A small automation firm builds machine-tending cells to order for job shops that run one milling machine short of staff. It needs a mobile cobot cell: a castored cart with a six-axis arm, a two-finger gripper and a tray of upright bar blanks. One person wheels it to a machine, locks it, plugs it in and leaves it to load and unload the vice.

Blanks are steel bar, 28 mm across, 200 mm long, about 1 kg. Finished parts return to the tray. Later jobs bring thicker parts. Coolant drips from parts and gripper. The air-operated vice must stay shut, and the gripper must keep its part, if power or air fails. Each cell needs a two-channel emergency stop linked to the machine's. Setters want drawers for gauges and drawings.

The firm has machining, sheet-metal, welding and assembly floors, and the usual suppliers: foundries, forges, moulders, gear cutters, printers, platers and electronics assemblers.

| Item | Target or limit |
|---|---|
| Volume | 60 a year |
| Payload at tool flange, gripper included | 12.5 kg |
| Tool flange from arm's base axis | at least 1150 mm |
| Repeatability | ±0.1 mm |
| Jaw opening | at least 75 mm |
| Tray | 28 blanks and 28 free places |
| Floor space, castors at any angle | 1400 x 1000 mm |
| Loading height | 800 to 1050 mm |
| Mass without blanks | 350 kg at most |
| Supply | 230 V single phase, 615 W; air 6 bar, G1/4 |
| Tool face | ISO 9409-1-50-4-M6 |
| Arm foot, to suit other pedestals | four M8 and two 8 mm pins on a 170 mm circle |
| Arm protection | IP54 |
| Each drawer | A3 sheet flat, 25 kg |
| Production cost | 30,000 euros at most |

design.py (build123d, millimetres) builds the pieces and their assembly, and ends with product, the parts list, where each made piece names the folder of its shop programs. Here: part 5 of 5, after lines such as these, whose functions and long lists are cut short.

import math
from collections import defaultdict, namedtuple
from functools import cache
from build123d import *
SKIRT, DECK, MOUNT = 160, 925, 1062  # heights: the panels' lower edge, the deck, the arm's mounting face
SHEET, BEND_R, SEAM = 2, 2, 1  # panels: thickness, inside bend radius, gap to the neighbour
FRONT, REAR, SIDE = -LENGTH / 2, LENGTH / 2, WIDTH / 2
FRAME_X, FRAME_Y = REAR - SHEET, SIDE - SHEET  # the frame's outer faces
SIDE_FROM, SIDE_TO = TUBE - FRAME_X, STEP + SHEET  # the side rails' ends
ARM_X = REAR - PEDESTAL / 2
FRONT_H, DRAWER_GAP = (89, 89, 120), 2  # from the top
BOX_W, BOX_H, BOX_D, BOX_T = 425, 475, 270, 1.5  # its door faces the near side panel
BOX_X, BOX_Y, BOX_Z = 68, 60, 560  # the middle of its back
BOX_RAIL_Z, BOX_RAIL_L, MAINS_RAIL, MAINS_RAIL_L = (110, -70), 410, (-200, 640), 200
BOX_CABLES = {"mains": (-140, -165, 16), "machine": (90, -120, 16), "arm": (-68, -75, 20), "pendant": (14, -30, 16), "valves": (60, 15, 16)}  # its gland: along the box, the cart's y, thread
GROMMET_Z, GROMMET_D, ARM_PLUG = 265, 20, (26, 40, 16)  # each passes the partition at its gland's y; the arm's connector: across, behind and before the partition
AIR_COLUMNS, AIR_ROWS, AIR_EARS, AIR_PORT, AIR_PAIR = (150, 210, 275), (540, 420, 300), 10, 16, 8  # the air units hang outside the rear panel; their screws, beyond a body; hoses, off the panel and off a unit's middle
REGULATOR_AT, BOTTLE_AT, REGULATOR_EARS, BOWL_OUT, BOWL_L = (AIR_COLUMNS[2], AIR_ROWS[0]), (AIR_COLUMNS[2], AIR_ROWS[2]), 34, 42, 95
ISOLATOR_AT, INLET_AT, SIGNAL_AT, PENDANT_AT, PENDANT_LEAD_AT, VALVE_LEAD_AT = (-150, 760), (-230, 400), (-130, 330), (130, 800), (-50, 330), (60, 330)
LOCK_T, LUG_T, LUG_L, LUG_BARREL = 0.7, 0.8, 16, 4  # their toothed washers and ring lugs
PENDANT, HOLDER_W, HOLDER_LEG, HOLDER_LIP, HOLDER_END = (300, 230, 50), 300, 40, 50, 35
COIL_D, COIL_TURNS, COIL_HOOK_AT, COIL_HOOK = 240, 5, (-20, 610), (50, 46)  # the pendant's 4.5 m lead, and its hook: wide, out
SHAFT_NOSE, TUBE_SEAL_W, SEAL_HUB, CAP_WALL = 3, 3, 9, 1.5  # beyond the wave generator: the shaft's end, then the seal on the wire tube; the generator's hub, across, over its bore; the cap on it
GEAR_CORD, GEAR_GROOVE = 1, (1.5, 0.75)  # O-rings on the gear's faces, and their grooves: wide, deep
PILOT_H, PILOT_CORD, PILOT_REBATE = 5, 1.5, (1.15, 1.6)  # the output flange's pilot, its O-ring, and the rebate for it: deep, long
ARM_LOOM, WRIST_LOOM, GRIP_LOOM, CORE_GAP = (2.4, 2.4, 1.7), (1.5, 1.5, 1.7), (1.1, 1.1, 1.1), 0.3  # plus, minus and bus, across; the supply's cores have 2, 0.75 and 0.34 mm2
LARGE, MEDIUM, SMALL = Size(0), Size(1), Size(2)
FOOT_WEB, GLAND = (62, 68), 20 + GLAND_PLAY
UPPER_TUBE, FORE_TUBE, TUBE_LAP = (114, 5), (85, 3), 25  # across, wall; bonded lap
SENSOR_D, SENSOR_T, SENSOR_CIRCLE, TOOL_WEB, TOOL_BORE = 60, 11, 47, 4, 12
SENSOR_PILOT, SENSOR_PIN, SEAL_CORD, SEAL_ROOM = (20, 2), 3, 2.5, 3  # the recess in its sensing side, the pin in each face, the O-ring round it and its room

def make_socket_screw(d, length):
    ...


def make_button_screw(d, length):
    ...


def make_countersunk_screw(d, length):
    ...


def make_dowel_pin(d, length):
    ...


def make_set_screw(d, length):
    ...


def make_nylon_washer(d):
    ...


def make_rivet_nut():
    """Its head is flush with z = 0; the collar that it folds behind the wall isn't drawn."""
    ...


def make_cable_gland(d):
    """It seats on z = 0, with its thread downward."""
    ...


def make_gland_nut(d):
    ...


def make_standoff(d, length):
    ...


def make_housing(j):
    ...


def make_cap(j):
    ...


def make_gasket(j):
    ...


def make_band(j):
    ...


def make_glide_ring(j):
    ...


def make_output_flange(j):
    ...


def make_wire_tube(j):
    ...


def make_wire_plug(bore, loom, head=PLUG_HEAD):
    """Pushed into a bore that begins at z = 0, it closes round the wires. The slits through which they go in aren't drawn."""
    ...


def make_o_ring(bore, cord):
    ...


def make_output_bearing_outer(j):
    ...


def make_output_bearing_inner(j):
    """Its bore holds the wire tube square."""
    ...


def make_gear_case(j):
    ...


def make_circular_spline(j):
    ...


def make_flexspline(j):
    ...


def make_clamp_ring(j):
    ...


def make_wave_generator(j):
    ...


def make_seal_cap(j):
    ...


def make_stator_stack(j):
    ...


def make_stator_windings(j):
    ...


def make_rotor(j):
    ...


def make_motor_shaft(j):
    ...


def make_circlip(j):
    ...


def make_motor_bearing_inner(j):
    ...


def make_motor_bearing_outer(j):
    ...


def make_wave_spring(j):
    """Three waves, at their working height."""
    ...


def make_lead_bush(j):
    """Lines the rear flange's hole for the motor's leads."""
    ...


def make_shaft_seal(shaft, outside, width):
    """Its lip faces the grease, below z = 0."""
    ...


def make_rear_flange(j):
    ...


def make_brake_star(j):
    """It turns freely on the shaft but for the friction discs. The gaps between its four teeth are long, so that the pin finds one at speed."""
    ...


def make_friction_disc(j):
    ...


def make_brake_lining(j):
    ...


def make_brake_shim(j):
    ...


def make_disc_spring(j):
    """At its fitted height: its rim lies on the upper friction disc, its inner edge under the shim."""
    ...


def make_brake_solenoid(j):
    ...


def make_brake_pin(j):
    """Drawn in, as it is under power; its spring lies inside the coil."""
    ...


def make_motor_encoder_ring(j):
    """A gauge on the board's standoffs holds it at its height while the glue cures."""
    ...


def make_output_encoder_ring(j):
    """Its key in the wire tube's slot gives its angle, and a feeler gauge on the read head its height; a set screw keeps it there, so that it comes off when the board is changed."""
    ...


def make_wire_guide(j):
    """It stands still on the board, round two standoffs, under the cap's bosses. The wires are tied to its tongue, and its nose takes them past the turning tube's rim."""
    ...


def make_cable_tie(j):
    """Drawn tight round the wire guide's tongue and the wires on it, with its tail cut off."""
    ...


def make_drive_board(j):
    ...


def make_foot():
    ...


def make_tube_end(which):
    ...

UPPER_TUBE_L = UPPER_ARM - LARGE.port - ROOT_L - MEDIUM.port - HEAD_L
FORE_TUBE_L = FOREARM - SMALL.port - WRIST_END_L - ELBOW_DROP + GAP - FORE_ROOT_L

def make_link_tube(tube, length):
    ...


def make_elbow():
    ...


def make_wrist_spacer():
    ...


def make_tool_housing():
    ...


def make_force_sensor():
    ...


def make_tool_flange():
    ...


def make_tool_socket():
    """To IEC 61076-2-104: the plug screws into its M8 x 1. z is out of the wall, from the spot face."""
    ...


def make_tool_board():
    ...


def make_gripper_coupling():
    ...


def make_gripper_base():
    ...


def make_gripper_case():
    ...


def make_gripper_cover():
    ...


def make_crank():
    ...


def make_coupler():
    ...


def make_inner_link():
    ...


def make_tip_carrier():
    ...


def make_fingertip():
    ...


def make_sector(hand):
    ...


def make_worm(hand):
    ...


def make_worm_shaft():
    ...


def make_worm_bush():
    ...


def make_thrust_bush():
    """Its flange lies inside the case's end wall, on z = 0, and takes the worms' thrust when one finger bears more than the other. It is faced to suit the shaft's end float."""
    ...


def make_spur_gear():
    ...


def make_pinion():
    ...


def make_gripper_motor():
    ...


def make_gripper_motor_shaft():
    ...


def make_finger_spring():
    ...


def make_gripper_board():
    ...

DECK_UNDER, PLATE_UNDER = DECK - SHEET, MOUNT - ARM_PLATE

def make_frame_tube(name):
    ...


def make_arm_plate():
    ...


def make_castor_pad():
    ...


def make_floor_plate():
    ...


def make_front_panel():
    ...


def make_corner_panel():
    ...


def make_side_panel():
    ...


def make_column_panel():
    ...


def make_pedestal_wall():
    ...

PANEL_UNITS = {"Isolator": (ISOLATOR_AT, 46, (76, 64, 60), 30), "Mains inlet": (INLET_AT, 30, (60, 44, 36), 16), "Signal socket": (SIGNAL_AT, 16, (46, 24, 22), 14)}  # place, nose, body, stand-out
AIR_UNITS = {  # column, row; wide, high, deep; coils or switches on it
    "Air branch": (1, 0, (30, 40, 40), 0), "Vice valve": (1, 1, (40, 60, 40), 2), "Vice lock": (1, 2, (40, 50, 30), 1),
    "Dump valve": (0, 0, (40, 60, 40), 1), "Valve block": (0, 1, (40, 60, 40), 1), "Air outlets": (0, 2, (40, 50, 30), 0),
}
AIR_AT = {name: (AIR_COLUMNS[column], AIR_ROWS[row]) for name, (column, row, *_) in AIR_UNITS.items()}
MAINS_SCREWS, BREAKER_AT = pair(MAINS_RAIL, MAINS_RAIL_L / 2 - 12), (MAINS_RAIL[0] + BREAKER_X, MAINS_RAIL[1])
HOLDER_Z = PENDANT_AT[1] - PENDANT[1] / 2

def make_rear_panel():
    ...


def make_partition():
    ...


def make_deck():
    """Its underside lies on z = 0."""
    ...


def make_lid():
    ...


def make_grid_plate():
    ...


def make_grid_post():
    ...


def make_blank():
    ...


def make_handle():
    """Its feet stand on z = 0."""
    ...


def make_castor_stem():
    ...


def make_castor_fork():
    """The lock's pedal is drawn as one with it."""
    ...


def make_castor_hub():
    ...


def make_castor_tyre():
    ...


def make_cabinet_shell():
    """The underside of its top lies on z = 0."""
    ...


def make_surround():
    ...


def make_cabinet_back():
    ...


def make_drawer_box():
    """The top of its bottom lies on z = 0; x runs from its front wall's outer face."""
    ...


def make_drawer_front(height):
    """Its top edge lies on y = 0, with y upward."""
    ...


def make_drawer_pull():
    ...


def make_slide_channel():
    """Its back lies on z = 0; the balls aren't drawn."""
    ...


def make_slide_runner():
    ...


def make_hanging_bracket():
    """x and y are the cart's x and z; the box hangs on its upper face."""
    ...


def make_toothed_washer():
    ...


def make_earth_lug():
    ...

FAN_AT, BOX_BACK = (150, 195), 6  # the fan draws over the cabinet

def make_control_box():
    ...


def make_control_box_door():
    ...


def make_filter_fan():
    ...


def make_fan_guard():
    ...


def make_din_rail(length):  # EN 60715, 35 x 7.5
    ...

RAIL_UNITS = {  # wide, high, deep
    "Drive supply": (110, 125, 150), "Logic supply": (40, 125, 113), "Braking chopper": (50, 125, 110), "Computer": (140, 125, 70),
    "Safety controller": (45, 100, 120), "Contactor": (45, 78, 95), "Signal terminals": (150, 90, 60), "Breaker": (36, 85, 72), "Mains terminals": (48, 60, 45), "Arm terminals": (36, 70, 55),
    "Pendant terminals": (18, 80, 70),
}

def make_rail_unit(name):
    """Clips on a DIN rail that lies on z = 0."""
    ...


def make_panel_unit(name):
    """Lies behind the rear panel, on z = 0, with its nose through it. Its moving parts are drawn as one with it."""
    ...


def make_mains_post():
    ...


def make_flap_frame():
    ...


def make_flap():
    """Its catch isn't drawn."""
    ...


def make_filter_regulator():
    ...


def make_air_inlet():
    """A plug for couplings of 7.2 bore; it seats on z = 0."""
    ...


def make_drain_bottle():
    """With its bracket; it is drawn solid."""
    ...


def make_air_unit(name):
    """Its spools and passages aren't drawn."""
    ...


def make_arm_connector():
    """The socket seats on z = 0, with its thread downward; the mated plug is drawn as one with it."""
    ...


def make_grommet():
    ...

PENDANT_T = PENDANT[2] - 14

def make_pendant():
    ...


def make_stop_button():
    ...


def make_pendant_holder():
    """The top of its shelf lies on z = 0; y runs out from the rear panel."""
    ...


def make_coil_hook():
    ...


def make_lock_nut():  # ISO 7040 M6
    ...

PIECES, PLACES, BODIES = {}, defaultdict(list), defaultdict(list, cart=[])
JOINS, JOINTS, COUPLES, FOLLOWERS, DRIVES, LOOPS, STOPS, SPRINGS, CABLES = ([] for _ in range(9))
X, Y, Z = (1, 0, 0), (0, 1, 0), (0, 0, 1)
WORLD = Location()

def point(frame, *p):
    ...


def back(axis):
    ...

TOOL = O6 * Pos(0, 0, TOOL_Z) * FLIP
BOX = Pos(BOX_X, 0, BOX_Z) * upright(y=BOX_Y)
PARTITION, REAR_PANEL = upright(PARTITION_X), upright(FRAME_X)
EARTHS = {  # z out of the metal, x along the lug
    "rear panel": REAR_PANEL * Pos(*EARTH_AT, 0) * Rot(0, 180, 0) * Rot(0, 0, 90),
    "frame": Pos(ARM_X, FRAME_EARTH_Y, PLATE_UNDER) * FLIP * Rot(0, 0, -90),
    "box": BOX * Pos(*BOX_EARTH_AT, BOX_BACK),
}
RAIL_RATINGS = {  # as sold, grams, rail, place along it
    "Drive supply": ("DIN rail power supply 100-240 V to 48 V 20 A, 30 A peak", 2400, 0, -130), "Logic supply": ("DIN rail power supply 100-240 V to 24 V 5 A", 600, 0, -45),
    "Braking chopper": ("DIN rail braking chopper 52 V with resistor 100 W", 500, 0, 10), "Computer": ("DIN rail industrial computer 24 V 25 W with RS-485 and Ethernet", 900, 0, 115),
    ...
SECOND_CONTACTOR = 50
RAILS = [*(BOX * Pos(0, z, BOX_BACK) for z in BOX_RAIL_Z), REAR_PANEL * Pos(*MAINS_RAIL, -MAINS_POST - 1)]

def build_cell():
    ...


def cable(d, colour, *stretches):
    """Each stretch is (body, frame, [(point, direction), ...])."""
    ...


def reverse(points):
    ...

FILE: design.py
def wire_cart():
    red, black, blue, earth = "red", "black", "blue", "#9ac02a"

    def terminal(name, side, x=0, depth=30):
        """A point on a rail unit's upper or lower face, in its rail's frame."""
        return RAIL_RATINGS[name][3] + x, side * RAIL_UNITS[name][1] / 2, depth

    def link(d, colour, a, b):
        """From under one unit on the box's upper rail to the top of one on its lower rail."""
        cable(d, colour, ("cart", RAILS[0], [(a, back(Y))]), ("cart", RAILS[1], [(b, back(Y))]))

    def bridge(d, colour, rail, a, b):
        """Between two units on one rail, both above or both below."""
        side = math.copysign(1, a[1])
        crest = ((a[0] + b[0]) / 2, side * (max(abs(a[1]), abs(b[1])) + min(abs(b[0] - a[0]) / 2, 24)), (a[2] + b[2]) / 2)
        cable(d, colour, ("cart", RAILS[rail], [(a, (0, side, 0)), (crest, (b[0] - a[0], 0, 0)), (b, (0, -side, 0))]))

    def out_of_box(name):
        """Down through its gland, and through the partition."""
        x, y, _ = BOX_CABLES[name]
        x, end = BOX_X + x, SIDE_TO - ARM_PLUG[2] if name == "arm" else SIDE_TO + 8
        return [((x, y, BOX_Z - BOX_H / 2 + 16), back(Z)), ((x, y, GROMMET_Z + 30), back(Z)), ((x + 30, y, GROMMET_Z), X), ((end, y, GROMMET_Z), X)]

    def behind(name, v, dy=0, dz=0):
        (y, z), _, size, _ = PANEL_UNITS[name]
        return (FRAME_X - size[2], y + dy, z + dz), v

    def to_lug(name):
        return "cart", EARTHS[name], [((LUG_L + 35, 0, 18), (-1, 0, -1)), ((LUG_L + 5, 0, LOCK_T + LUG_BARREL / 2), back(X)), ((LUG_L - 2, 0, LOCK_T + LUG_BARREL / 2 - 0.2), back(X))]

    # Mains and earth
    mains, x, over = BOX_CABLES["mains"][1], FRAME_X - 30, ISOLATOR_AT[1] + 32
    cable(6, black, ("cart", WORLD, [behind("Mains inlet", back(X), -8), ((440, -230, 480), Z), ((420, -200, 700), Z), behind("Isolator", X)]))
    cable(6, black, ("cart", WORLD, [((x, ISOLATOR_AT[0], over), Z), ((x, (ISOLATOR_AT[0] + BREAKER_AT[0]) / 2, over + 40), back(Y)), ((x, BREAKER_AT[0], over), back(Z))]), ("cart", RAILS[2], [(terminal("Breaker", 1), back(Y))]))
    for shift, colour, depth in ((-8, "brown", 22), (8, blue, 14)):
        bridge(3, colour, 2, terminal("Breaker", -1, shift, depth), terminal("Mains terminals", -1, shift / 2 - 14, depth))
    cable(3, earth, ("cart", WORLD, [behind("Mains inlet", back(X), 8), ((480, -210, 435), Z)]), ("cart", RAILS[2], [(terminal("Mains terminals", -1, 0, 18), Y)]))
    cable(3, earth, ("cart", RAILS[2], [(terminal("Mains terminals", -1, 8, 24), back(Y))]), to_lug("rear panel"))
    cable(3, earth, ("cart", RAILS[2], [(terminal("Mains terminals", 1, 12, 22), Y)]), ("cart", WORLD, [((475, -150, 704), back(X)), ((400, -80, 780), Z), ((380, -40, 930), Z)]), to_lug("frame"))
    cable(7, black, ("cart", RAILS[2], [(terminal("Mains terminals", -1, 18, 14), back(Y))]), ("cart", WORLD, [((SIDE_TO + 55, mains, GROMMET_Z + 50), back(Z)), *reverse(out_of_box("mains"))]),
          ("cart", BOX, [((-165, -60, 170), (0, 1, -0.6))]), ("cart", RAILS[0], [(terminal("Drive supply", -1, -40, 120), Y)]))
    cable(3, earth, ("cart", RAILS[0], [(terminal("Drive supply", -1, 5, 60), back(Y))]), to_lug("box"))
    bridge(6, black, 0, terminal("Drive supply", 1, 25), terminal("Logic supply", 1, -12))

    # 48 V: both poles, and the brakes' own feed, go through both contactors
    for shift, colour, depth in ((-10, red, 60), (10, black, 45)):
        link(3, colour, terminal("Drive supply", -1, shift - 15, depth + 40), terminal("Contactor", 1, shift, depth))
        bridge(3, colour, 1, terminal("Contactor", -1, shift, depth), terminal("Contactor", -1, SECOND_CONTACTOR + shift, depth))
        bridge(3, colour, 1, terminal("Contactor", 1, SECOND_CONTACTOR + shift, depth), terminal("Arm terminals", 1, shift / 2 - 6, depth - 25))
        link(3, colour, terminal("Braking chopper", -1, shift, depth), terminal("Arm terminals", 1, shift / 2 + 6, depth - 33))
    link(2, "orange", terminal("Drive supply", -1, -15, 125), terminal("Contactor", 1, 0, 74))
    bridge(2, "orange", 1, terminal("Contactor", -1, 0, 74), terminal("Contactor", -1, SECOND_CONTACTOR, 74))
    bridge(2, "orange", 1, terminal("Contactor", 1, SECOND_CONTACTOR, 74), terminal("Arm terminals", 1, 4, 37))
    link(3, "white", terminal("Computer", -1, -62, 45), terminal("Arm terminals", 1, 15, 35))
    cable(9, black, ("cart", RAILS[1], [(terminal("Arm terminals", -1), back(Y))]), ("cart", WORLD, out_of_box("arm")))
    y = BOX_CABLES["arm"][1]
    cable(9, black, ("cart", WORLD, [((SIDE_TO + ARM_PLUG[1], y, GROMMET_Z), X), ((ARM_X - 25, y, GROMMET_Z + 60), Z), ((ARM_X, 0, 520), Z), ((ARM_X, 0, PLATE_UNDER - 40), Z), ((ARM_X, 0, MOUNT + FOOT_WEB[1] + 4), Z)]))

    # 24 V, signals and the stop circuit
    for shift, colour, depth in ((-3, red, 70), (3, blue, 60)):
        link(2, colour, terminal("Logic supply", -1, shift, depth), terminal("Safety controller", 1, shift - 10, depth))
        link(2, colour, terminal("Logic supply", -1, shift + 12, depth + 20), terminal("Signal terminals", 1, shift - 60, depth - 35))
        bridge(2, colour, 0, terminal("Logic supply", 1, shift + 2, depth), terminal("Computer", 1, shift - 55, depth - 25))
        cable(2, colour, ("cart", RAILS[0], [(terminal("Logic supply", 1, shift + 13, depth + 20), Y), ((-60, 105 - shift, depth + 60), (-1, 0, 0.5))]),
              ("cart", BOX, [((-150, FAN_AT[0] + 56 - shift / 2, FAN_AT[1] - 25 + 2 * shift), back(X)), ((BOX_T + 25 - BOX_W / 2, FAN_AT[0] + 56 - shift / 2, FAN_AT[1] - 25 + 2 * shift), back(X))]))
    link(4, "grey", terminal("Computer", -1), terminal("Signal terminals", 1))
    link(4, "grey", terminal("Computer", -1, -45), terminal("Safety controller", 1, 15))
    for shift, depth in ((0, 14), (SECOND_CONTACTOR, 26)):  # each channel has its contactor's coil and feedback contact
        bridge(4, "yellow", 1, terminal("Contactor", -1, shift, depth), terminal("Safety controller", -1, -12, depth))
    bridge(4, "yellow", 1, terminal("Safety controller", -1, 14, 14), terminal("Signal terminals", -1, -62, 14))  # the machine's stop circuit and the dump valve's coil, by feed-through terminals
    bridge(4, "yellow", 1, terminal("Safety controller", 1, 2, 50), terminal("Pendant terminals", 1, 0, 50))
    link(5, "green", terminal("Computer", -1, -30, 45), terminal("Pendant terminals", 1, 0, 20))  # Ethernet
    cable(6, "grey", ("cart", RAILS[1], [(terminal("Signal terminals", -1, -10), back(Y))]), ("cart", WORLD, [*out_of_box("machine"), behind("Signal socket", X)]))
    (y, z), (block_y, block_z) = VALVE_LEAD_AT, AIR_AT["Valve block"]
    cable(5, "grey", ("cart", RAILS[1], [(terminal("Signal terminals", -1, -40), back(Y))]),
          ("cart", WORLD, [*out_of_box("valves"), ((FRAME_X - 15, y, z), X), ((REAR + 26, y, z), X), ((REAR + 55, y + 5, z + 30), Z), ((REAR + 55, block_y - 40, block_z), Y), ((REAR + 55, block_y - 11, block_z), Y)]))
    for name, start, end in (("Dump valve", (0, 8), (0, 0)), ("Vice valve", (6, 0), (0, 15)), ("Vice valve", (6, -5), (0, -15)), ("Vice lock", (0, -8), (0, 0))):  # on from the block's terminals
        a, b = (Vector(AIR_AT[unit][0] + u, AIR_AT[unit][1] + v, SHEET + AIR_UNITS[unit][2][2] + 30) for unit, (u, v) in (("Valve block", start), (name, end)))
        step = (b - a).normalized() * 15
        crest = lambda p, along: ((p.X + along.X, p.Y + along.Y, a.Z + 15), (step.X, step.Y, 0))
        cable(3, "yellow", ("cart", REAR_PANEL, [(tuple(a), Z), crest(a, step), crest(b, -step), (tuple(b), back(Z))]))
    (y, z), x, side, r = PENDANT_LEAD_AT, REAR + 2.5 + PENDANT_T / 2, PENDANT_AT[0] - PENDANT[0] / 2, COIL_D / 2
    middle = COIL_HOOK_AT[1] + 3 - math.sqrt(r**2 - COIL_HOOK[0]**2 / 4) + 0.1
    coil = [((REAR + COIL_HOOK[1] - 4 - 1.7 * k, COIL_HOOK_AT[0] - r * math.cos(a := k * math.pi / 2), middle + r * math.sin(a)), (0, math.sin(a), math.cos(a))) for k in range(4 * COIL_TURNS + 1)]
    cable(6, black, ("cart", RAILS[1], [(terminal("Pendant terminals", -1, 0, 50), back(Y))]),
          ("cart", WORLD, [*out_of_box("pendant"), ((FRAME_X - 15, y, z), X), ((REAR + 26, y, z), X), ((REAR + 50, y - 5, z + 30), Z), *coil, ((x, side - 40, HOLDER_Z + 20), Z), ((x, side, HOLDER_Z + 60), Y)]))

    # Air: inlet, filter regulator, branch. The vice is fed from there, ahead of the dump valve: non-return valve, impulse valve, pilot check valves, outlets.
    # Only the machine's door is fed through the dump valve and the valve block
    def port(name, u, v, along=0):
        """On the side u, v of an air unit."""
        (y, z), (wide, high, _) = AIR_AT[name], AIR_UNITS[name][2]
        return y + u * wide / 2 + along * abs(v), z + v * high / 2 + along * abs(u), SHEET + AIR_PORT

    def hose(d, a, b):
        cable(d, blue, ("cart", REAR_PANEL, [(p, tuple(Vector(b) - Vector(a))) for p in (a, b)]))

    hose(8, (REGULATOR_AT[0] - 24, REGULATOR_AT[1], SHEET + AIR_PORT), port("Air branch", 1, 0))
    hose(8, port("Air branch", 0, -1), port("Vice valve", 0, 1))
    hose(8, port("Air branch", -1, 0), port("Dump valve", 1, 0))
    hose(8, port("Dump valve", 0, -1, AIR_PAIR), port("Valve block", 0, 1, AIR_PAIR))
    for along in (-AIR_PAIR, AIR_PAIR):
        hose(6, port("Vice valve", 0, -1, along), port("Vice lock", 0, 1, along))
        hose(6, port("Vice lock", -1, 0, along), port("Air outlets", 1, 0, along))
        hose(6, port("Valve block", 0, -1, along), port("Air outlets", 0, 1, along))
    hose(6, (REGULATOR_AT[0], REGULATOR_AT[1] - BOWL_L, SHEET + BOWL_OUT), (BOTTLE_AT[0], BOTTLE_AT[1] + 12, SHEET + BOWL_OUT))  # the bowl's drain


if __name__ == "__main__":
    order = build_cell()
    assembly = Compound(children=[
        *[at * make_frame_tube("Floor rail") for at in PLACES["Floor rail"]],  # Floor rail
        *[at * make_frame_tube("Near low rail") for at in PLACES["Near low rail"]],  # Near low rail
        *[at * make_frame_tube("Front post") for at in PLACES["Front post"]],  # Front post
        *[at * make_frame_tube("Near top rail") for at in PLACES["Near top rail"]],  # Near top rail
        *[at * make_frame_tube("Column post") for at in PLACES["Column post"]],  # Column post
        *[at * make_frame_tube("Column brace") for at in PLACES["Column brace"]],  # Column brace
        *[at * make_frame_tube("Far low rail") for at in PLACES["Far low rail"]],  # Far low rail
        *[at * make_frame_tube("Far top rail") for at in PLACES["Far top rail"]],  # Far top rail
        *[at * make_frame_tube("Front rail") for at in PLACES["Front rail"]],  # Front rail
        *[at * make_frame_tube("Column rail") for at in PLACES["Column rail"]],  # Column rail
        *[at * make_frame_tube("Deck rail") for at in PLACES["Deck rail"]],  # Deck rail
        *[at * make_arm_plate() for at in PLACES["Arm plate"]],  # Arm plate
        *[at * make_castor_pad() for at in PLACES["Castor pad"]],  # Castor pad
        *[at * make_rivet_nut() for at in PLACES["Rivet nut"]],  # Rivet nut
        *[at * make_toothed_washer() for at in PLACES["Toothed washer"]],  # Toothed washer
        *[at * make_earth_lug() for at in PLACES["Earth lug"]],  # Earth lug
        *[at * make_button_screw(6, 10) for at in PLACES["Button screw M6x10"]],  # Button screw M6x10
        *[at * make_castor_stem() for at in PLACES["Castor stem"]],  # Castor stem
        *[at * make_castor_fork() for at in PLACES["Castor fork"]],  # Castor fork
        *[at * make_castor_hub() for at in PLACES["Castor hub"]],  # Castor hub
        *[at * make_castor_tyre() for at in PLACES["Castor tyre"]],  # Castor tyre
        *[at * make_floor_plate() for at in PLACES["Floor plate"]],  # Floor plate
        *[at * make_button_screw(6, 16) for at in PLACES["Button screw M6x16"]],  # Button screw M6x16
        *[at * make_partition() for at in PLACES["Partition"]],  # Partition
        *[at * make_grommet() for at in PLACES["Grommet"]],  # Grommet
        *[at * make_arm_connector() for at in PLACES["Arm connector"]],  # Arm connector
        *[at * make_gland_nut(20) for at in PLACES["Gland nut M20"]],  # Gland nut M20
        *[at * make_hanging_bracket() for at in PLACES["Hanging bracket"]],  # Hanging bracket
        *[at * make_control_box() for at in PLACES["Control box"]],  # Control box
        *[at * make_cable_gland(16) for at in PLACES["Cable gland M16"]],  # Cable gland M16
        *[at * make_gland_nut(16) for at in PLACES["Gland nut M16"]],  # Gland nut M16
        *[at * make_cable_gland(20) for at in PLACES["Cable gland M20"]],  # Cable gland M20
        *[at * make_button_screw(6, 8) for at in PLACES["Button screw M6x8"]],  # Button screw M6x8
        *[at * make_din_rail(BOX_RAIL_L) for at in PLACES["DIN rail 410"]],  # DIN rail 410
        *[at * make_button_screw(5, 6) for at in PLACES["Button screw M5x6"]],  # Button screw M5x6
        *[at * make_rail_unit("Drive supply") for at in PLACES["Drive supply"]],  # Drive supply
        *[at * make_rail_unit("Logic supply") for at in PLACES["Logic supply"]],  # Logic supply
        *[at * make_rail_unit("Braking chopper") for at in PLACES["Braking chopper"]],  # Braking chopper
        *[at * make_rail_unit("Computer") for at in PLACES["Computer"]],  # Computer
        *[at * make_rail_unit("Safety controller") for at in PLACES["Safety controller"]],  # Safety controller
        *[at * make_rail_unit("Contactor") for at in PLACES["Contactor"]],  # Contactor
        *[at * make_rail_unit("Signal terminals") for at in PLACES["Signal terminals"]],  # Signal terminals
        *[at * make_rail_unit("Arm terminals") for at in PLACES["Arm terminals"]],  # Arm terminals
        *[at * make_rail_unit("Pendant terminals") for at in PLACES["Pendant terminals"]],  # Pendant terminals
        *[at * make_filter_fan() for at in PLACES["Filter fan"]],  # Filter fan
        *[at * make_fan_guard() for at in PLACES["Fan guard"]],  # Fan guard
        *[at * make_button_screw(4, 12) for at in PLACES["Button screw M4x12"]],  # Button screw M4x12
        *[at * make_control_box_door() for at in PLACES["Control box door"]],  # Control box door
        *[at * make_button_screw(5, 10) for at in PLACES["Button screw M5x10"]],  # Button screw M5x10
        *[at * make_cabinet_shell() for at in PLACES["Cabinet shell"]],  # Cabinet shell
        *[at * make_surround() for at in PLACES["Surround"]],  # Surround
        *[at * make_cabinet_back() for at in PLACES["Cabinet back"]],  # Cabinet back
        *[at * make_drawer_box() for at in PLACES["Drawer box"]],  # Drawer box
        *[at * make_drawer_front(FRONT_H[0]) for at in PLACES["Low drawer front"]],  # Low drawer front
        *[at * make_drawer_pull() for at in PLACES["Drawer pull"]],  # Drawer pull
        *[at * make_button_screw(4, 8) for at in PLACES["Button screw M4x8"]],  # Button screw M4x8
        *[at * make_slide_channel() for at in PLACES["Slide channel"]],  # Slide channel
        *[at * make_slide_runner() for at in PLACES["Slide runner"]],  # Slide runner
        *[at * make_button_screw(4, 5) for at in PLACES["Button screw M4x5"]],  # Button screw M4x5
        *[at * make_button_screw(4, 6) for at in PLACES["Button screw M4x6"]],  # Button screw M4x6
        *[at * make_drawer_front(FRONT_H[2]) for at in PLACES["High drawer front"]],  # High drawer front
        *[at * make_front_panel() for at in PLACES["Front panel"]],  # Front panel
        *[at * make_corner_panel() for at in PLACES["Corner panel"]],  # Corner panel
        *[at * make_side_panel() for at in PLACES["Side panel"]],  # Side panel
        *[at * make_column_panel() for at in PLACES["Column panel"]],  # Column panel
        *[at * make_deck() for at in PLACES["Deck"]],  # Deck
        *[at * make_handle() for at in PLACES["Handle"]],  # Handle
        *[at * make_socket_screw(6, 25) for at in PLACES["Socket screw M6x25"]],  # Socket screw M6x25
        *[at * make_pedestal_wall() for at in PLACES["Pedestal wall"]],  # Pedestal wall
        *[at * make_lid() for at in PLACES["Lid"]],  # Lid
        *[at * make_grid_plate() for at in PLACES["Grid plate"]],  # Grid plate
        *[at * make_grid_post() for at in PLACES["Grid post"]],  # Grid post
        *[at * make_button_screw(6, 12) for at in PLACES["Button screw M6x12"]],  # Button screw M6x12
        *[at * make_dowel_pin(8, 20) for at in PLACES["Dowel pin 8x20"]],  # Dowel pin 8x20
        *[at * make_foot() for at in PLACES["Foot"]],  # Foot
        *[at * make_socket_screw(8, 35) for at in PLACES["Socket screw M8x35"]],  # Socket screw M8x35
        *[at * make_glide_ring(LARGE) for at in PLACES["Large glide ring"]],  # Large glide ring
        *[at * make_housing(LARGE) for at in PLACES["Large housing"]],  # Large housing
        *[at * make_shaft_seal(LARGE.bearing[1], *LARGE.seal) for at in PLACES["Large shaft seal"]],  # Large shaft seal
        *[at * make_stator_stack(LARGE) for at in PLACES["Large stator stack"]],  # Large stator stack
        *[at * make_stator_windings(LARGE) for at in PLACES["Large stator windings"]],  # Large stator windings
        *[at * make_motor_shaft(LARGE) for at in PLACES["Large motor shaft"]],  # Large motor shaft
        *[at * make_rotor(LARGE) for at in PLACES["Large rotor"]],  # Large rotor
        *[at * make_motor_bearing_inner(LARGE) for at in PLACES["Large motor bearing inner"]],  # Large motor bearing inner
        *[at * make_motor_bearing_outer(LARGE) for at in PLACES["Large motor bearing outer"]],  # Large motor bearing outer
        *[at * make_wave_spring(LARGE) for at in PLACES["Large wave spring"]],  # Large wave spring
        *[at * make_rear_flange(LARGE) for at in PLACES["Large rear flange"]],  # Large rear flange
        *[at * make_socket_screw(4, 14) for at in PLACES["Socket screw M4x14"]],  # Socket screw M4x14

        *[at * make_lead_bush(LARGE) for at in PLACES["Large lead bush"]],  # Large lead bush
        *[at * make_wave_generator(LARGE) for at in PLACES["Large wave generator"]],  # Large wave generator
        *[at * make_circlip(LARGE) for at in PLACES["Large circlip"]],  # Large circlip
        *[at * make_seal_cap(LARGE) for at in PLACES["Large seal cap"]],  # Large seal cap
        *[at * make_shaft_seal(LARGE.tube[0], LARGE.tube_seal, TUBE_SEAL_W) for at in PLACES["Large tube seal"]],  # Large tube seal
        *[at * make_o_ring(LARGE.gear_ring, GEAR_CORD) for at in PLACES["O-ring 87x1"]],  # O-ring 87x1
        *[at * make_circular_spline(LARGE) for at in PLACES["Large circular spline"]],  # Large circular spline
        *[at * make_gear_case(LARGE) for at in PLACES["Large gear case"]],  # Large gear case
        *[at * make_output_bearing_outer(LARGE) for at in PLACES["Large output bearing outer"]],  # Large output bearing outer
        *[at * make_output_bearing_inner(LARGE) for at in PLACES["Large output bearing inner"]],  # Large output bearing inner
        *[at * make_flexspline(LARGE) for at in PLACES["Large flexspline"]],  # Large flexspline
        *[at * make_clamp_ring(LARGE) for at in PLACES["Large clamp ring"]],  # Large clamp ring
        *[at * make_socket_screw(8, 20) for at in PLACES["Socket screw M8x20"]],  # Socket screw M8x20
        *[at * make_socket_screw(5, 65) for at in PLACES["Socket screw M5x65"]],  # Socket screw M5x65
        *[at * make_friction_disc(LARGE) for at in PLACES["Large friction disc"]],  # Large friction disc
        *[at * make_brake_lining(LARGE) for at in PLACES["Large brake lining"]],  # Large brake lining
        *[at * make_brake_star(LARGE) for at in PLACES["Large brake star"]],  # Large brake star
        *[at * make_disc_spring(LARGE) for at in PLACES["Large disc spring"]],  # Large disc spring
        *[at * make_brake_shim(LARGE) for at in PLACES["Large brake shim"]],  # Large brake shim
        *[at * make_motor_encoder_ring(LARGE) for at in PLACES["Large motor encoder ring"]],  # Large motor encoder ring
        *[at * make_output_flange(LARGE) for at in PLACES["Large output flange"]],  # Large output flange
        *[at * make_wire_tube(LARGE) for at in PLACES["Large wire tube"]],  # Large wire tube
        *[at * make_wire_plug(LARGE.tube[1], LARGE.loom) for at in PLACES["Large wire plug"]],  # Large wire plug
        *[at * make_o_ring(LARGE.pilot - 2 * PILOT_CORD, PILOT_CORD) for at in PLACES["O-ring 29x1.5"]],  # O-ring 29x1.5
        *[at * make_socket_screw(8, 16) for at in PLACES["Socket screw M8x16"]],  # Socket screw M8x16
        *[at * make_brake_solenoid(LARGE) for at in PLACES["Large brake solenoid"]],  # Large brake solenoid
        *[at * make_brake_pin(LARGE) for at in PLACES["Large brake pin"]],  # Large brake pin
        *[at * make_socket_screw(2.5, 5) for at in PLACES["Socket screw M2.5x5"]],  # Socket screw M2.5x5
        *[at * make_standoff(4, 15) for at in PLACES["Standoff M4x15"]],  # Standoff M4x15
        *[at * make_drive_board(LARGE) for at in PLACES["Large drive board"]],  # Large drive board
        *[at * make_standoff(4, 10) for at in PLACES["Standoff M4x10"]],  # Standoff M4x10
        *[at * make_output_encoder_ring(LARGE) for at in PLACES["Large output encoder ring"]],  # Large output encoder ring
        *[at * make_wire_guide(LARGE) for at in PLACES["Large wire guide"]],  # Large wire guide
        *[at * make_cable_tie(LARGE) for at in PLACES["Large cable tie"]],  # Large cable tie
        *[at * make_set_screw(2, 3) for at in PLACES["Set screw M2x3"]],  # Set screw M2x3
        *[at * make_cap(LARGE) for at in PLACES["Large cap"]],  # Large cap
        *[at * make_gasket(LARGE) for at in PLACES["Large gasket"]],  # Large gasket
        *[at * make_nylon_washer(4) for at in PLACES["Nylon washer M4"]],  # Nylon washer M4
        *[at * make_countersunk_screw(5, 14) for at in PLACES["Countersunk screw M5x14"]],  # Countersunk screw M5x14
        *[at * make_band(LARGE) for at in PLACES["Large band"]],  # Large band
        *[at * make_tube_end("root") for at in PLACES["Upper arm root"]],  # Upper arm root
        *[at * make_link_tube(UPPER_TUBE, UPPER_TUBE_L) for at in PLACES["Upper arm tube"]],  # Upper arm tube
        *[at * make_tube_end("head") for at in PLACES["Upper arm head"]],  # Upper arm head
        *[at * make_dowel_pin(4, 8) for at in PLACES["Dowel pin 4x8"]],  # Dowel pin 4x8
        *[at * make_housing(MEDIUM) for at in PLACES["Medium housing"]],  # Medium housing
        *[at * make_shaft_seal(MEDIUM.bearing[1], *MEDIUM.seal) for at in PLACES["Medium shaft seal"]],  # Medium shaft seal
        *[at * make_stator_stack(MEDIUM) for at in PLACES["Medium stator stack"]],  # Medium stator stack
        *[at * make_stator_windings(MEDIUM) for at in PLACES["Medium stator windings"]],  # Medium stator windings
        *[at * make_motor_shaft(MEDIUM) for at in PLACES["Medium motor shaft"]],  # Medium motor shaft
        *[at * make_rotor(MEDIUM) for at in PLACES["Medium rotor"]],  # Medium rotor
        *[at * make_motor_bearing_inner(MEDIUM) for at in PLACES["Medium motor bearing inner"]],  # Medium motor bearing inner
        *[at * make_motor_bearing_outer(MEDIUM) for at in PLACES["Medium motor bearing outer"]],  # Medium motor bearing outer
        *[at * make_wave_spring(MEDIUM) for at in PLACES["Medium wave spring"]],  # Medium wave spring
        *[at * make_rear_flange(MEDIUM) for at in PLACES["Medium rear flange"]],  # Medium rear flange
        *[at * make_socket_screw(3, 12) for at in PLACES["Socket screw M3x12"]],  # Socket screw M3x12
        *[at * make_lead_bush(MEDIUM) for at in PLACES["Medium lead bush"]],  # Medium lead bush
        *[at * make_wave_generator(MEDIUM) for at in PLACES["Medium wave generator"]],  # Medium wave generator
        *[at * make_circlip(MEDIUM) for at in PLACES["Medium circlip"]],  # Medium circlip
        *[at * make_seal_cap(MEDIUM) for at in PLACES["Medium seal cap"]],  # Medium seal cap
        *[at * make_shaft_seal(MEDIUM.tube[0], MEDIUM.tube_seal, TUBE_SEAL_W) for at in PLACES["Medium tube seal"]],  # Medium tube seal
        *[at * make_o_ring(MEDIUM.gear_ring, GEAR_CORD) for at in PLACES["O-ring 67x1"]],  # O-ring 67x1
        *[at * make_circular_spline(MEDIUM) for at in PLACES["Medium circular spline"]],  # Medium circular spline
        *[at * make_gear_case(MEDIUM) for at in PLACES["Medium gear case"]],  # Medium gear case
        *[at * make_output_bearing_outer(MEDIUM) for at in PLACES["Medium output bearing outer"]],  # Medium output bearing outer
        *[at * make_output_bearing_inner(MEDIUM) for at in PLACES["Medium output bearing inner"]],  # Medium output bearing inner
        *[at * make_flexspline(MEDIUM) for at in PLACES["Medium flexspline"]],  # Medium flexspline
        *[at * make_clamp_ring(MEDIUM) for at in PLACES["Medium clamp ring"]],  # Medium clamp ring
        *[at * make_socket_screw(6, 16) for at in PLACES["Socket screw M6x16"]],  # Socket screw M6x16
        *[at * make_socket_screw(4, 55) for at in PLACES["Socket screw M4x55"]],  # Socket screw M4x55
        *[at * make_friction_disc(MEDIUM) for at in PLACES["Medium friction disc"]],  # Medium friction disc
        *[at * make_brake_lining(MEDIUM) for at in PLACES["Medium brake lining"]],  # Medium brake lining
        *[at * make_brake_star(MEDIUM) for at in PLACES["Medium brake star"]],  # Medium brake star
        *[at * make_disc_spring(MEDIUM) for at in PLACES["Medium disc spring"]],  # Medium disc spring
        *[at * make_brake_shim(MEDIUM) for at in PLACES["Medium brake shim"]],  # Medium brake shim
        *[at * make_motor_encoder_ring(MEDIUM) for at in PLACES["Medium motor encoder ring"]],  # Medium motor encoder ring
        *[at * make_output_flange(MEDIUM) for at in PLACES["Medium output flange"]],  # Medium output flange
        *[at * make_wire_tube(MEDIUM) for at in PLACES["Medium wire tube"]],  # Medium wire tube
        *[at * make_wire_plug(MEDIUM.tube[1], MEDIUM.loom) for at in PLACES["Medium wire plug"]],  # Medium wire plug
        *[at * make_o_ring(MEDIUM.pilot - 2 * PILOT_CORD, PILOT_CORD) for at in PLACES["O-ring 23x1.5"]],  # O-ring 23x1.5
        *[at * make_socket_screw(6, 12) for at in PLACES["Socket screw M6x12"]],  # Socket screw M6x12
        *[at * make_brake_solenoid(MEDIUM) for at in PLACES["Medium brake solenoid"]],  # Medium brake solenoid
        *[at * make_brake_pin(MEDIUM) for at in PLACES["Medium brake pin"]],  # Medium brake pin
        *[at * make_standoff(3, 14) for at in PLACES["Standoff M3x14"]],  # Standoff M3x14
        *[at * make_drive_board(MEDIUM) for at in PLACES["Medium drive board"]],  # Medium drive board
        *[at * make_standoff(3, 6) for at in PLACES["Standoff M3x6"]],  # Standoff M3x6
        *[at * make_output_encoder_ring(MEDIUM) for at in PLACES["Medium output encoder ring"]],  # Medium output encoder ring
        *[at * make_wire_guide(MEDIUM) for at in PLACES["Medium wire guide"]],  # Medium wire guide
        *[at * make_cable_tie(MEDIUM) for at in PLACES["Medium cable tie"]],  # Medium cable tie
        *[at * make_cap(MEDIUM) for at in PLACES["Medium cap"]],  # Medium cap
        *[at * make_gasket(MEDIUM) for at in PLACES["Medium gasket"]],  # Medium gasket
        *[at * make_nylon_washer(3) for at in PLACES["Nylon washer M3"]],  # Nylon washer M3
        *[at * make_button_screw(3, 6) for at in PLACES["Button screw M3x6"]],  # Button screw M3x6
        *[at * make_countersunk_screw(4, 12) for at in PLACES["Countersunk screw M4x12"]],  # Countersunk screw M4x12
        *[at * make_band(MEDIUM) for at in PLACES["Medium band"]],  # Medium band
        *[at * make_glide_ring(MEDIUM) for at in PLACES["Medium glide ring"]],  # Medium glide ring
        *[at * make_elbow() for at in PLACES["Elbow"]],  # Elbow
        *[at * make_band(MEDIUM) for at in PLACES["Pale medium band"]],  # Pale medium band
        *[at * make_tube_end("elbow") for at in PLACES["Forearm root"]],  # Forearm root
        *[at * make_link_tube(FORE_TUBE, FORE_TUBE_L) for at in PLACES["Forearm tube"]],  # Forearm tube
        *[at * make_tube_end("wrist") for at in PLACES["Forearm end"]],  # Forearm end
        *[at * make_housing(SMALL) for at in PLACES["Pale small housing"]],  # Pale small housing
        *[at * make_shaft_seal(SMALL.bearing[1], *SMALL.seal) for at in PLACES["Small shaft seal"]],  # Small shaft seal
        *[at * make_stator_stack(SMALL) for at in PLACES["Small stator stack"]],  # Small stator stack
        *[at * make_stator_windings(SMALL) for at in PLACES["Small stator windings"]],  # Small stator windings
        *[at * make_motor_shaft(SMALL) for at in PLACES["Small motor shaft"]],  # Small motor shaft
        *[at * make_rotor(SMALL) for at in PLACES["Small rotor"]],  # Small rotor
        *[at * make_motor_bearing_inner(SMALL) for at in PLACES["Small motor bearing inner"]],  # Small motor bearing inner
        *[at * make_motor_bearing_outer(SMALL) for at in PLACES["Small motor bearing outer"]],  # Small motor bearing outer
        *[at * make_wave_spring(SMALL) for at in PLACES["Small wave spring"]],  # Small wave spring
        *[at * make_rear_flange(SMALL) for at in PLACES["Small rear flange"]],  # Small rear flange
        *[at * make_socket_screw(3, 10) for at in PLACES["Socket screw M3x10"]],  # Socket screw M3x10
        *[at * make_lead_bush(SMALL) for at in PLACES["Small lead bush"]],  # Small lead bush
        *[at * make_wave_generator(SMALL) for at in PLACES["Small wave generator"]],  # Small wave generator
        *[at * make_circlip(SMALL) for at in PLACES["Small circlip"]],  # Small circlip
        *[at * make_seal_cap(SMALL) for at in PLACES["Small seal cap"]],  # Small seal cap
        *[at * make_shaft_seal(SMALL.tube[0], SMALL.tube_seal, TUBE_SEAL_W) for at in PLACES["Small tube seal"]],  # Small tube seal
        *[at * make_o_ring(SMALL.gear_ring, GEAR_CORD) for at in PLACES["O-ring 55x1"]],  # O-ring 55x1
        *[at * make_circular_spline(SMALL) for at in PLACES["Small circular spline"]],  # Small circular spline
        *[at * make_gear_case(SMALL) for at in PLACES["Small gear case"]],  # Small gear case
        *[at * make_output_bearing_outer(SMALL) for at in PLACES["Small output bearing outer"]],  # Small output bearing outer
        *[at * make_output_bearing_inner(SMALL) for at in PLACES["Small output bearing inner"]],  # Small output bearing inner
        *[at * make_flexspline(SMALL) for at in PLACES["Small flexspline"]],  # Small flexspline
        *[at * make_clamp_ring(SMALL) for at in PLACES["Small clamp ring"]],  # Small clamp ring
        *[at * make_socket_screw(5, 12) for at in PLACES["Socket screw M5x12"]],  # Socket screw M5x12
        *[at * make_socket_screw(3, 45) for at in PLACES["Socket screw M3x45"]],  # Socket screw M3x45
        *[at * make_friction_disc(SMALL) for at in PLACES["Small friction disc"]],  # Small friction disc
        *[at * make_brake_lining(SMALL) for at in PLACES["Small brake lining"]],  # Small brake lining
        *[at * make_brake_star(SMALL) for at in PLACES["Small brake star"]],  # Small brake star
        *[at * make_disc_spring(SMALL) for at in PLACES["Small disc spring"]],  # Small disc spring
        *[at * make_brake_shim(SMALL) for at in PLACES["Small brake shim"]],  # Small brake shim
        *[at * make_motor_encoder_ring(SMALL) for at in PLACES["Small motor encoder ring"]],  # Small motor encoder ring
        *[at * make_output_flange(SMALL) for at in PLACES["Small output flange"]],  # Small output flange
        *[at * make_wire_tube(SMALL) for at in PLACES["Small wire tube"]],  # Small wire tube
        *[at * make_wire_plug(SMALL.tube[1], SMALL.loom) for at in PLACES["Small wire plug"]],  # Small wire plug
        *[at * make_o_ring(SMALL.pilot - 2 * PILOT_CORD, PILOT_CORD) for at in PLACES["O-ring 17x1.5"]],  # O-ring 17x1.5
        *[at * make_socket_screw(5, 10) for at in PLACES["Socket screw M5x10"]],  # Socket screw M5x10
        *[at * make_brake_solenoid(SMALL) for at in PLACES["Small brake solenoid"]],  # Small brake solenoid
        *[at * make_brake_pin(SMALL) for at in PLACES["Small brake pin"]],  # Small brake pin
        *[at * make_standoff(3, 12) for at in PLACES["Standoff M3x12"]],  # Standoff M3x12
        *[at * make_drive_board(SMALL) for at in PLACES["Small drive board"]],  # Small drive board
        *[at * make_output_encoder_ring(SMALL) for at in PLACES["Small output encoder ring"]],  # Small output encoder ring
        *[at * make_wire_guide(SMALL) for at in PLACES["Small wire guide"]],  # Small wire guide
        *[at * make_cable_tie(SMALL) for at in PLACES["Small cable tie"]],  # Small cable tie
        *[at * make_cap(SMALL) for at in PLACES["Pale small cap"]],  # Pale small cap
        *[at * make_gasket(SMALL) for at in PLACES["Small gasket"]],  # Small gasket
        *[at * make_countersunk_screw(3, 10) for at in PLACES["Countersunk screw M3x10"]],  # Countersunk screw M3x10
        *[at * make_band(SMALL) for at in PLACES["Pale small band"]],  # Pale small band
        *[at * make_glide_ring(SMALL) for at in PLACES["Small glide ring"]],  # Small glide ring
        *[at * make_wrist_spacer() for at in PLACES["Wrist spacer"]],  # Wrist spacer
        *[at * make_housing(SMALL) for at in PLACES["Small housing"]],  # Small housing
        *[at * make_cap(SMALL) for at in PLACES["Small cap"]],  # Small cap
        *[at * make_band(SMALL) for at in PLACES["Small band"]],  # Small band
        *[at * make_tool_housing() for at in PLACES["Tool housing"]],  # Tool housing
        *[at * make_dowel_pin(3, 6) for at in PLACES["Dowel pin 3x6"]],  # Dowel pin 3x6
        *[at * make_force_sensor() for at in PLACES["Force sensor"]],  # Force sensor
        *[at * make_o_ring(SENSOR_D, SEAL_CORD) for at in PLACES["Sensor seal"]],  # Sensor seal
        *[at * make_tool_flange() for at in PLACES["Tool flange"]],  # Tool flange
        *[at * make_wire_plug(TOOL_BORE, GRIP_LOOM, 0) for at in PLACES["Tool wire plug"]],  # Tool wire plug
        *[at * make_tool_socket() for at in PLACES["Tool socket"]],  # Tool socket
        *[at * make_standoff(3, 15) for at in PLACES["Standoff M3x15"]],  # Standoff M3x15
        *[at * make_tool_board() for at in PLACES["Tool board"]],  # Tool board
        *[at * make_dowel_pin(6, 10) for at in PLACES["Dowel pin 6x10"]],  # Dowel pin 6x10
        *[at * make_gripper_coupling() for at in PLACES["Gripper coupling"]],  # Gripper coupling
        *[at * make_countersunk_screw(6, 16) for at in PLACES["Countersunk screw M6x16"]],  # Countersunk screw M6x16
        *[at * make_gripper_case() for at in PLACES["Gripper case"]],  # Gripper case
        *[at * make_worm_bush() for at in PLACES["Worm bush"]],  # Worm bush
        *[at * make_thrust_bush() for at in PLACES["Thrust bush"]],  # Thrust bush
        *[at * make_spur_gear() for at in PLACES["Spur gear"]],  # Spur gear
        *[at * make_worm(1) for at in PLACES["Right worm"]],  # Right worm
        *[at * make_worm(-1) for at in PLACES["Left worm"]],  # Left worm
        *[at * make_worm_shaft() for at in PLACES["Worm shaft"]],  # Worm shaft
        *[at * make_dowel_pin(2, 10) for at in PLACES["Hardened pin 2x10"]],  # Hardened pin 2x10
        *[at * make_gripper_motor() for at in PLACES["Gripper motor"]],  # Gripper motor
        *[at * make_gripper_motor_shaft() for at in PLACES["Gripper motor shaft"]],  # Gripper motor shaft
        *[at * make_socket_screw(2, 6) for at in PLACES["Socket screw M2x6"]],  # Socket screw M2x6
        *[at * make_pinion() for at in PLACES["Pinion"]],  # Pinion
        *[at * make_set_screw(3, 4) for at in PLACES["Set screw M3x4"]],  # Set screw M3x4
        *[at * make_crank() for at in PLACES["Crank"]],  # Crank
        *[at * make_sector(1) for at in PLACES["Right sector"]],  # Right sector
        *[at * make_dowel_pin(3, 22) for at in PLACES["Dowel pin 3x22"]],  # Dowel pin 3x22
        *[at * make_dowel_pin(5, 30) for at in PLACES["Dowel pin 5x30"]],  # Dowel pin 5x30
        *[at * make_sector(-1) for at in PLACES["Left sector"]],  # Left sector
        *[at * make_gripper_cover() for at in PLACES["Gripper cover"]],  # Gripper cover
        *[at * make_finger_spring() for at in PLACES["Finger spring"]],  # Finger spring
        *[at * make_inner_link() for at in PLACES["Inner link"]],  # Inner link
        *[at * make_dowel_pin(5, 40) for at in PLACES["Dowel pin 5x40"]],  # Dowel pin 5x40
        *[at * make_coupler() for at in PLACES["Coupler"]],  # Coupler
        *[at * make_dowel_pin(5, 22) for at in PLACES["Dowel pin 5x22"]],  # Dowel pin 5x22
        *[at * make_tip_carrier() for at in PLACES["Tip carrier"]],  # Tip carrier
        *[at * make_fingertip() for at in PLACES["Fingertip"]],  # Fingertip
        *[at * make_gripper_base() for at in PLACES["Gripper base"]],  # Gripper base
        *[at * make_button_screw(3, 12) for at in PLACES["Button screw M3x12"]],  # Button screw M3x12
        *[at * make_button_screw(3, 10) for at in PLACES["Button screw M3x10"]],  # Button screw M3x10
        *[at * make_standoff(3, 10) for at in PLACES["Standoff M3x10"]],  # Standoff M3x10
        *[at * make_gripper_board() for at in PLACES["Gripper board"]],  # Gripper board
        *[at * make_rear_panel() for at in PLACES["Rear panel"]],  # Rear panel
        *[at * make_panel_unit("Isolator") for at in PLACES["Isolator"]],  # Isolator
        *[at * make_panel_unit("Mains inlet") for at in PLACES["Mains inlet"]],  # Mains inlet
        *[at * make_panel_unit("Signal socket") for at in PLACES["Signal socket"]],  # Signal socket
        *[at * make_flap_frame() for at in PLACES["Flap frame"]],  # Flap frame
        *[at * make_flap() for at in PLACES["Flap"]],  # Flap
        *[at * make_din_rail(MAINS_RAIL_L) for at in PLACES["DIN rail 200"]],  # DIN rail 200
        *[at * make_rail_unit("Breaker") for at in PLACES["Breaker"]],  # Breaker
        *[at * make_rail_unit("Mains terminals") for at in PLACES["Mains terminals"]],  # Mains terminals
        *[at * make_mains_post() for at in PLACES["Mains post"]],  # Mains post
        *[at * make_filter_regulator() for at in PLACES["Filter regulator"]],  # Filter regulator
        *[at * make_drain_bottle() for at in PLACES["Drain bottle"]],  # Drain bottle
        *[at * make_air_unit("Air branch") for at in PLACES["Air branch"]],  # Air branch
        *[at * make_air_unit("Vice valve") for at in PLACES["Vice valve"]],  # Vice valve
        *[at * make_air_unit("Vice lock") for at in PLACES["Vice lock"]],  # Vice lock
        *[at * make_air_unit("Dump valve") for at in PLACES["Dump valve"]],  # Dump valve
        *[at * make_air_unit("Valve block") for at in PLACES["Valve block"]],  # Valve block
        *[at * make_air_unit("Air outlets") for at in PLACES["Air outlets"]],  # Air outlets
        *[at * make_air_inlet() for at in PLACES["Air inlet"]],  # Air inlet
        *[at * make_pendant_holder() for at in PLACES["Pendant holder"]],  # Pendant holder
        *[at * make_coil_hook() for at in PLACES["Coil hook"]],  # Coil hook
        *[at * make_lock_nut() for at in PLACES["Lock nut"]],  # Lock nut
        *[at * make_pendant() for at in PLACES["Pendant"]],  # Pendant
        *[at * make_stop_button() for at in PLACES["Stop button"]],  # Stop button
        *[at * make_blank() for at in PLACES["Blank"]],  # Blank
    ])

    product = {
        "name": "Mobile cobot cell for machine tending",
        "yearly": 60,
        "pieces": PIECES,
        "bodies": dict(BODIES),
        "joins": JOINS,
        "joints": JOINTS,
        "stops": STOPS,
        "loops": LOOPS,
        "couples": COUPLES,
        "followers": FOLLOWERS,
        "springs": SPRINGS,
        "drives": DRIVES,
        "tools": [{"on": "Tool flange-1", "at": point(TOOL, 0, 0, 0), "payload_kg": 12.5}],  # the gripper counts as part of it
        # Mains, 100-240 V, 10 A: inlet, isolator, residual current breaker, terminals, both supplies. Earth goes to studs on the frame, the rear panel and the control box.
        # 48 V, 20 A (30 peak): drive supply, two contactors in series, braking chopper, 20 A electronic breaker, arm connector, then red and black from board to board.
        # The elbow's board has an 8 A fuse before the 0.75 mm2 wires to the wrist, the largest that its Micro-Fit contacts take.
        # 48 V for the brakes, 2 A: the contactors' third poles, then a core of the white cable. The motors can't feed it back, so the pins drop as soon as a contactor opens.
        # 24 V, 5 A: logic supply to computer, safety controller, I/O module and fan; the I/O module feeds the valves, the safety controller the pendant and the dump valve.
        # Each drive board: its bridge feeds the motor by three leads, its brake switch the solenoid by two, and it reads both encoder rings.
        # The white cable's pair is the RS-485 bus from the computer through every board, ended by 120 ohms in the computer and on the tool board. The pendant's lead carries Ethernet to the computer.
        # The tool board draws 2.2 A through its 3 A fuse. It makes 24 V for the gripper and, behind a 1.5 A fuse, for the M8 socket, and 5 V for the force sensor. The gripper board drives the gear motor.
        # The pendant's stop button and the machine's stop circuit reach the safety controller on two channels. It vents the door's air and has the drives ramp down;
        # 0.5 s later it opens the contactors (stop category 1). If the power fails at speed, the stars slip between their friction linings.
        # No stop, and no loss of power or air, opens the vice: its valve stays put and the check valves lock its air in. Only its second coil or the hand override opens it.
        # The vice's pressure switch gives the machine its leave to start, by the signal socket.
        "cables": CABLES,
        "order": order,
        "show": [
            {"move": {"base": 6.2, "shoulder": 16.25, "elbow": -44.2, "wrist 1": -23.75, "wrist 2": -5, "wrist 3": -52}, "seconds": 1},
            {"move": {"shoulder": 4.15, "elbow": -49.45, "wrist 1": -41.1}, "seconds": 0.5},
            {"move": {"finger": 34.3}, "seconds": 1.2},
            {"move": {"shoulder": 8.28, "elbow": -48.2, "wrist 1": -35.72}, "seconds": 0.3},
            {"move": {"shoulder": 16.25, "elbow": -44.2, "wrist 1": -23.75}, "seconds": 0.3},
            {"move": {"base": 100, "shoulder": -22, "elbow": 22, "wrist 1": 0, "wrist 2": 40, "wrist 3": 90}, "seconds": 1.5},
            {"move": {"base": 0, "shoulder": 0, "elbow": 0, "wrist 2": 0, "wrist 3": 0, "finger": 0, "drawer 1": 250}, "seconds": 1.4},
        ],
        "spec": {"grams": 300000, "volts": 230, "watts": 615, "mates": [["Tool flange-1", "PCD 50"], ["Foot-1", "PCD 170"]]},  # mass: an estimate of 265 kg for the equipped cart, with the arm's 33.3 kg and the gripper's 0.9
    }
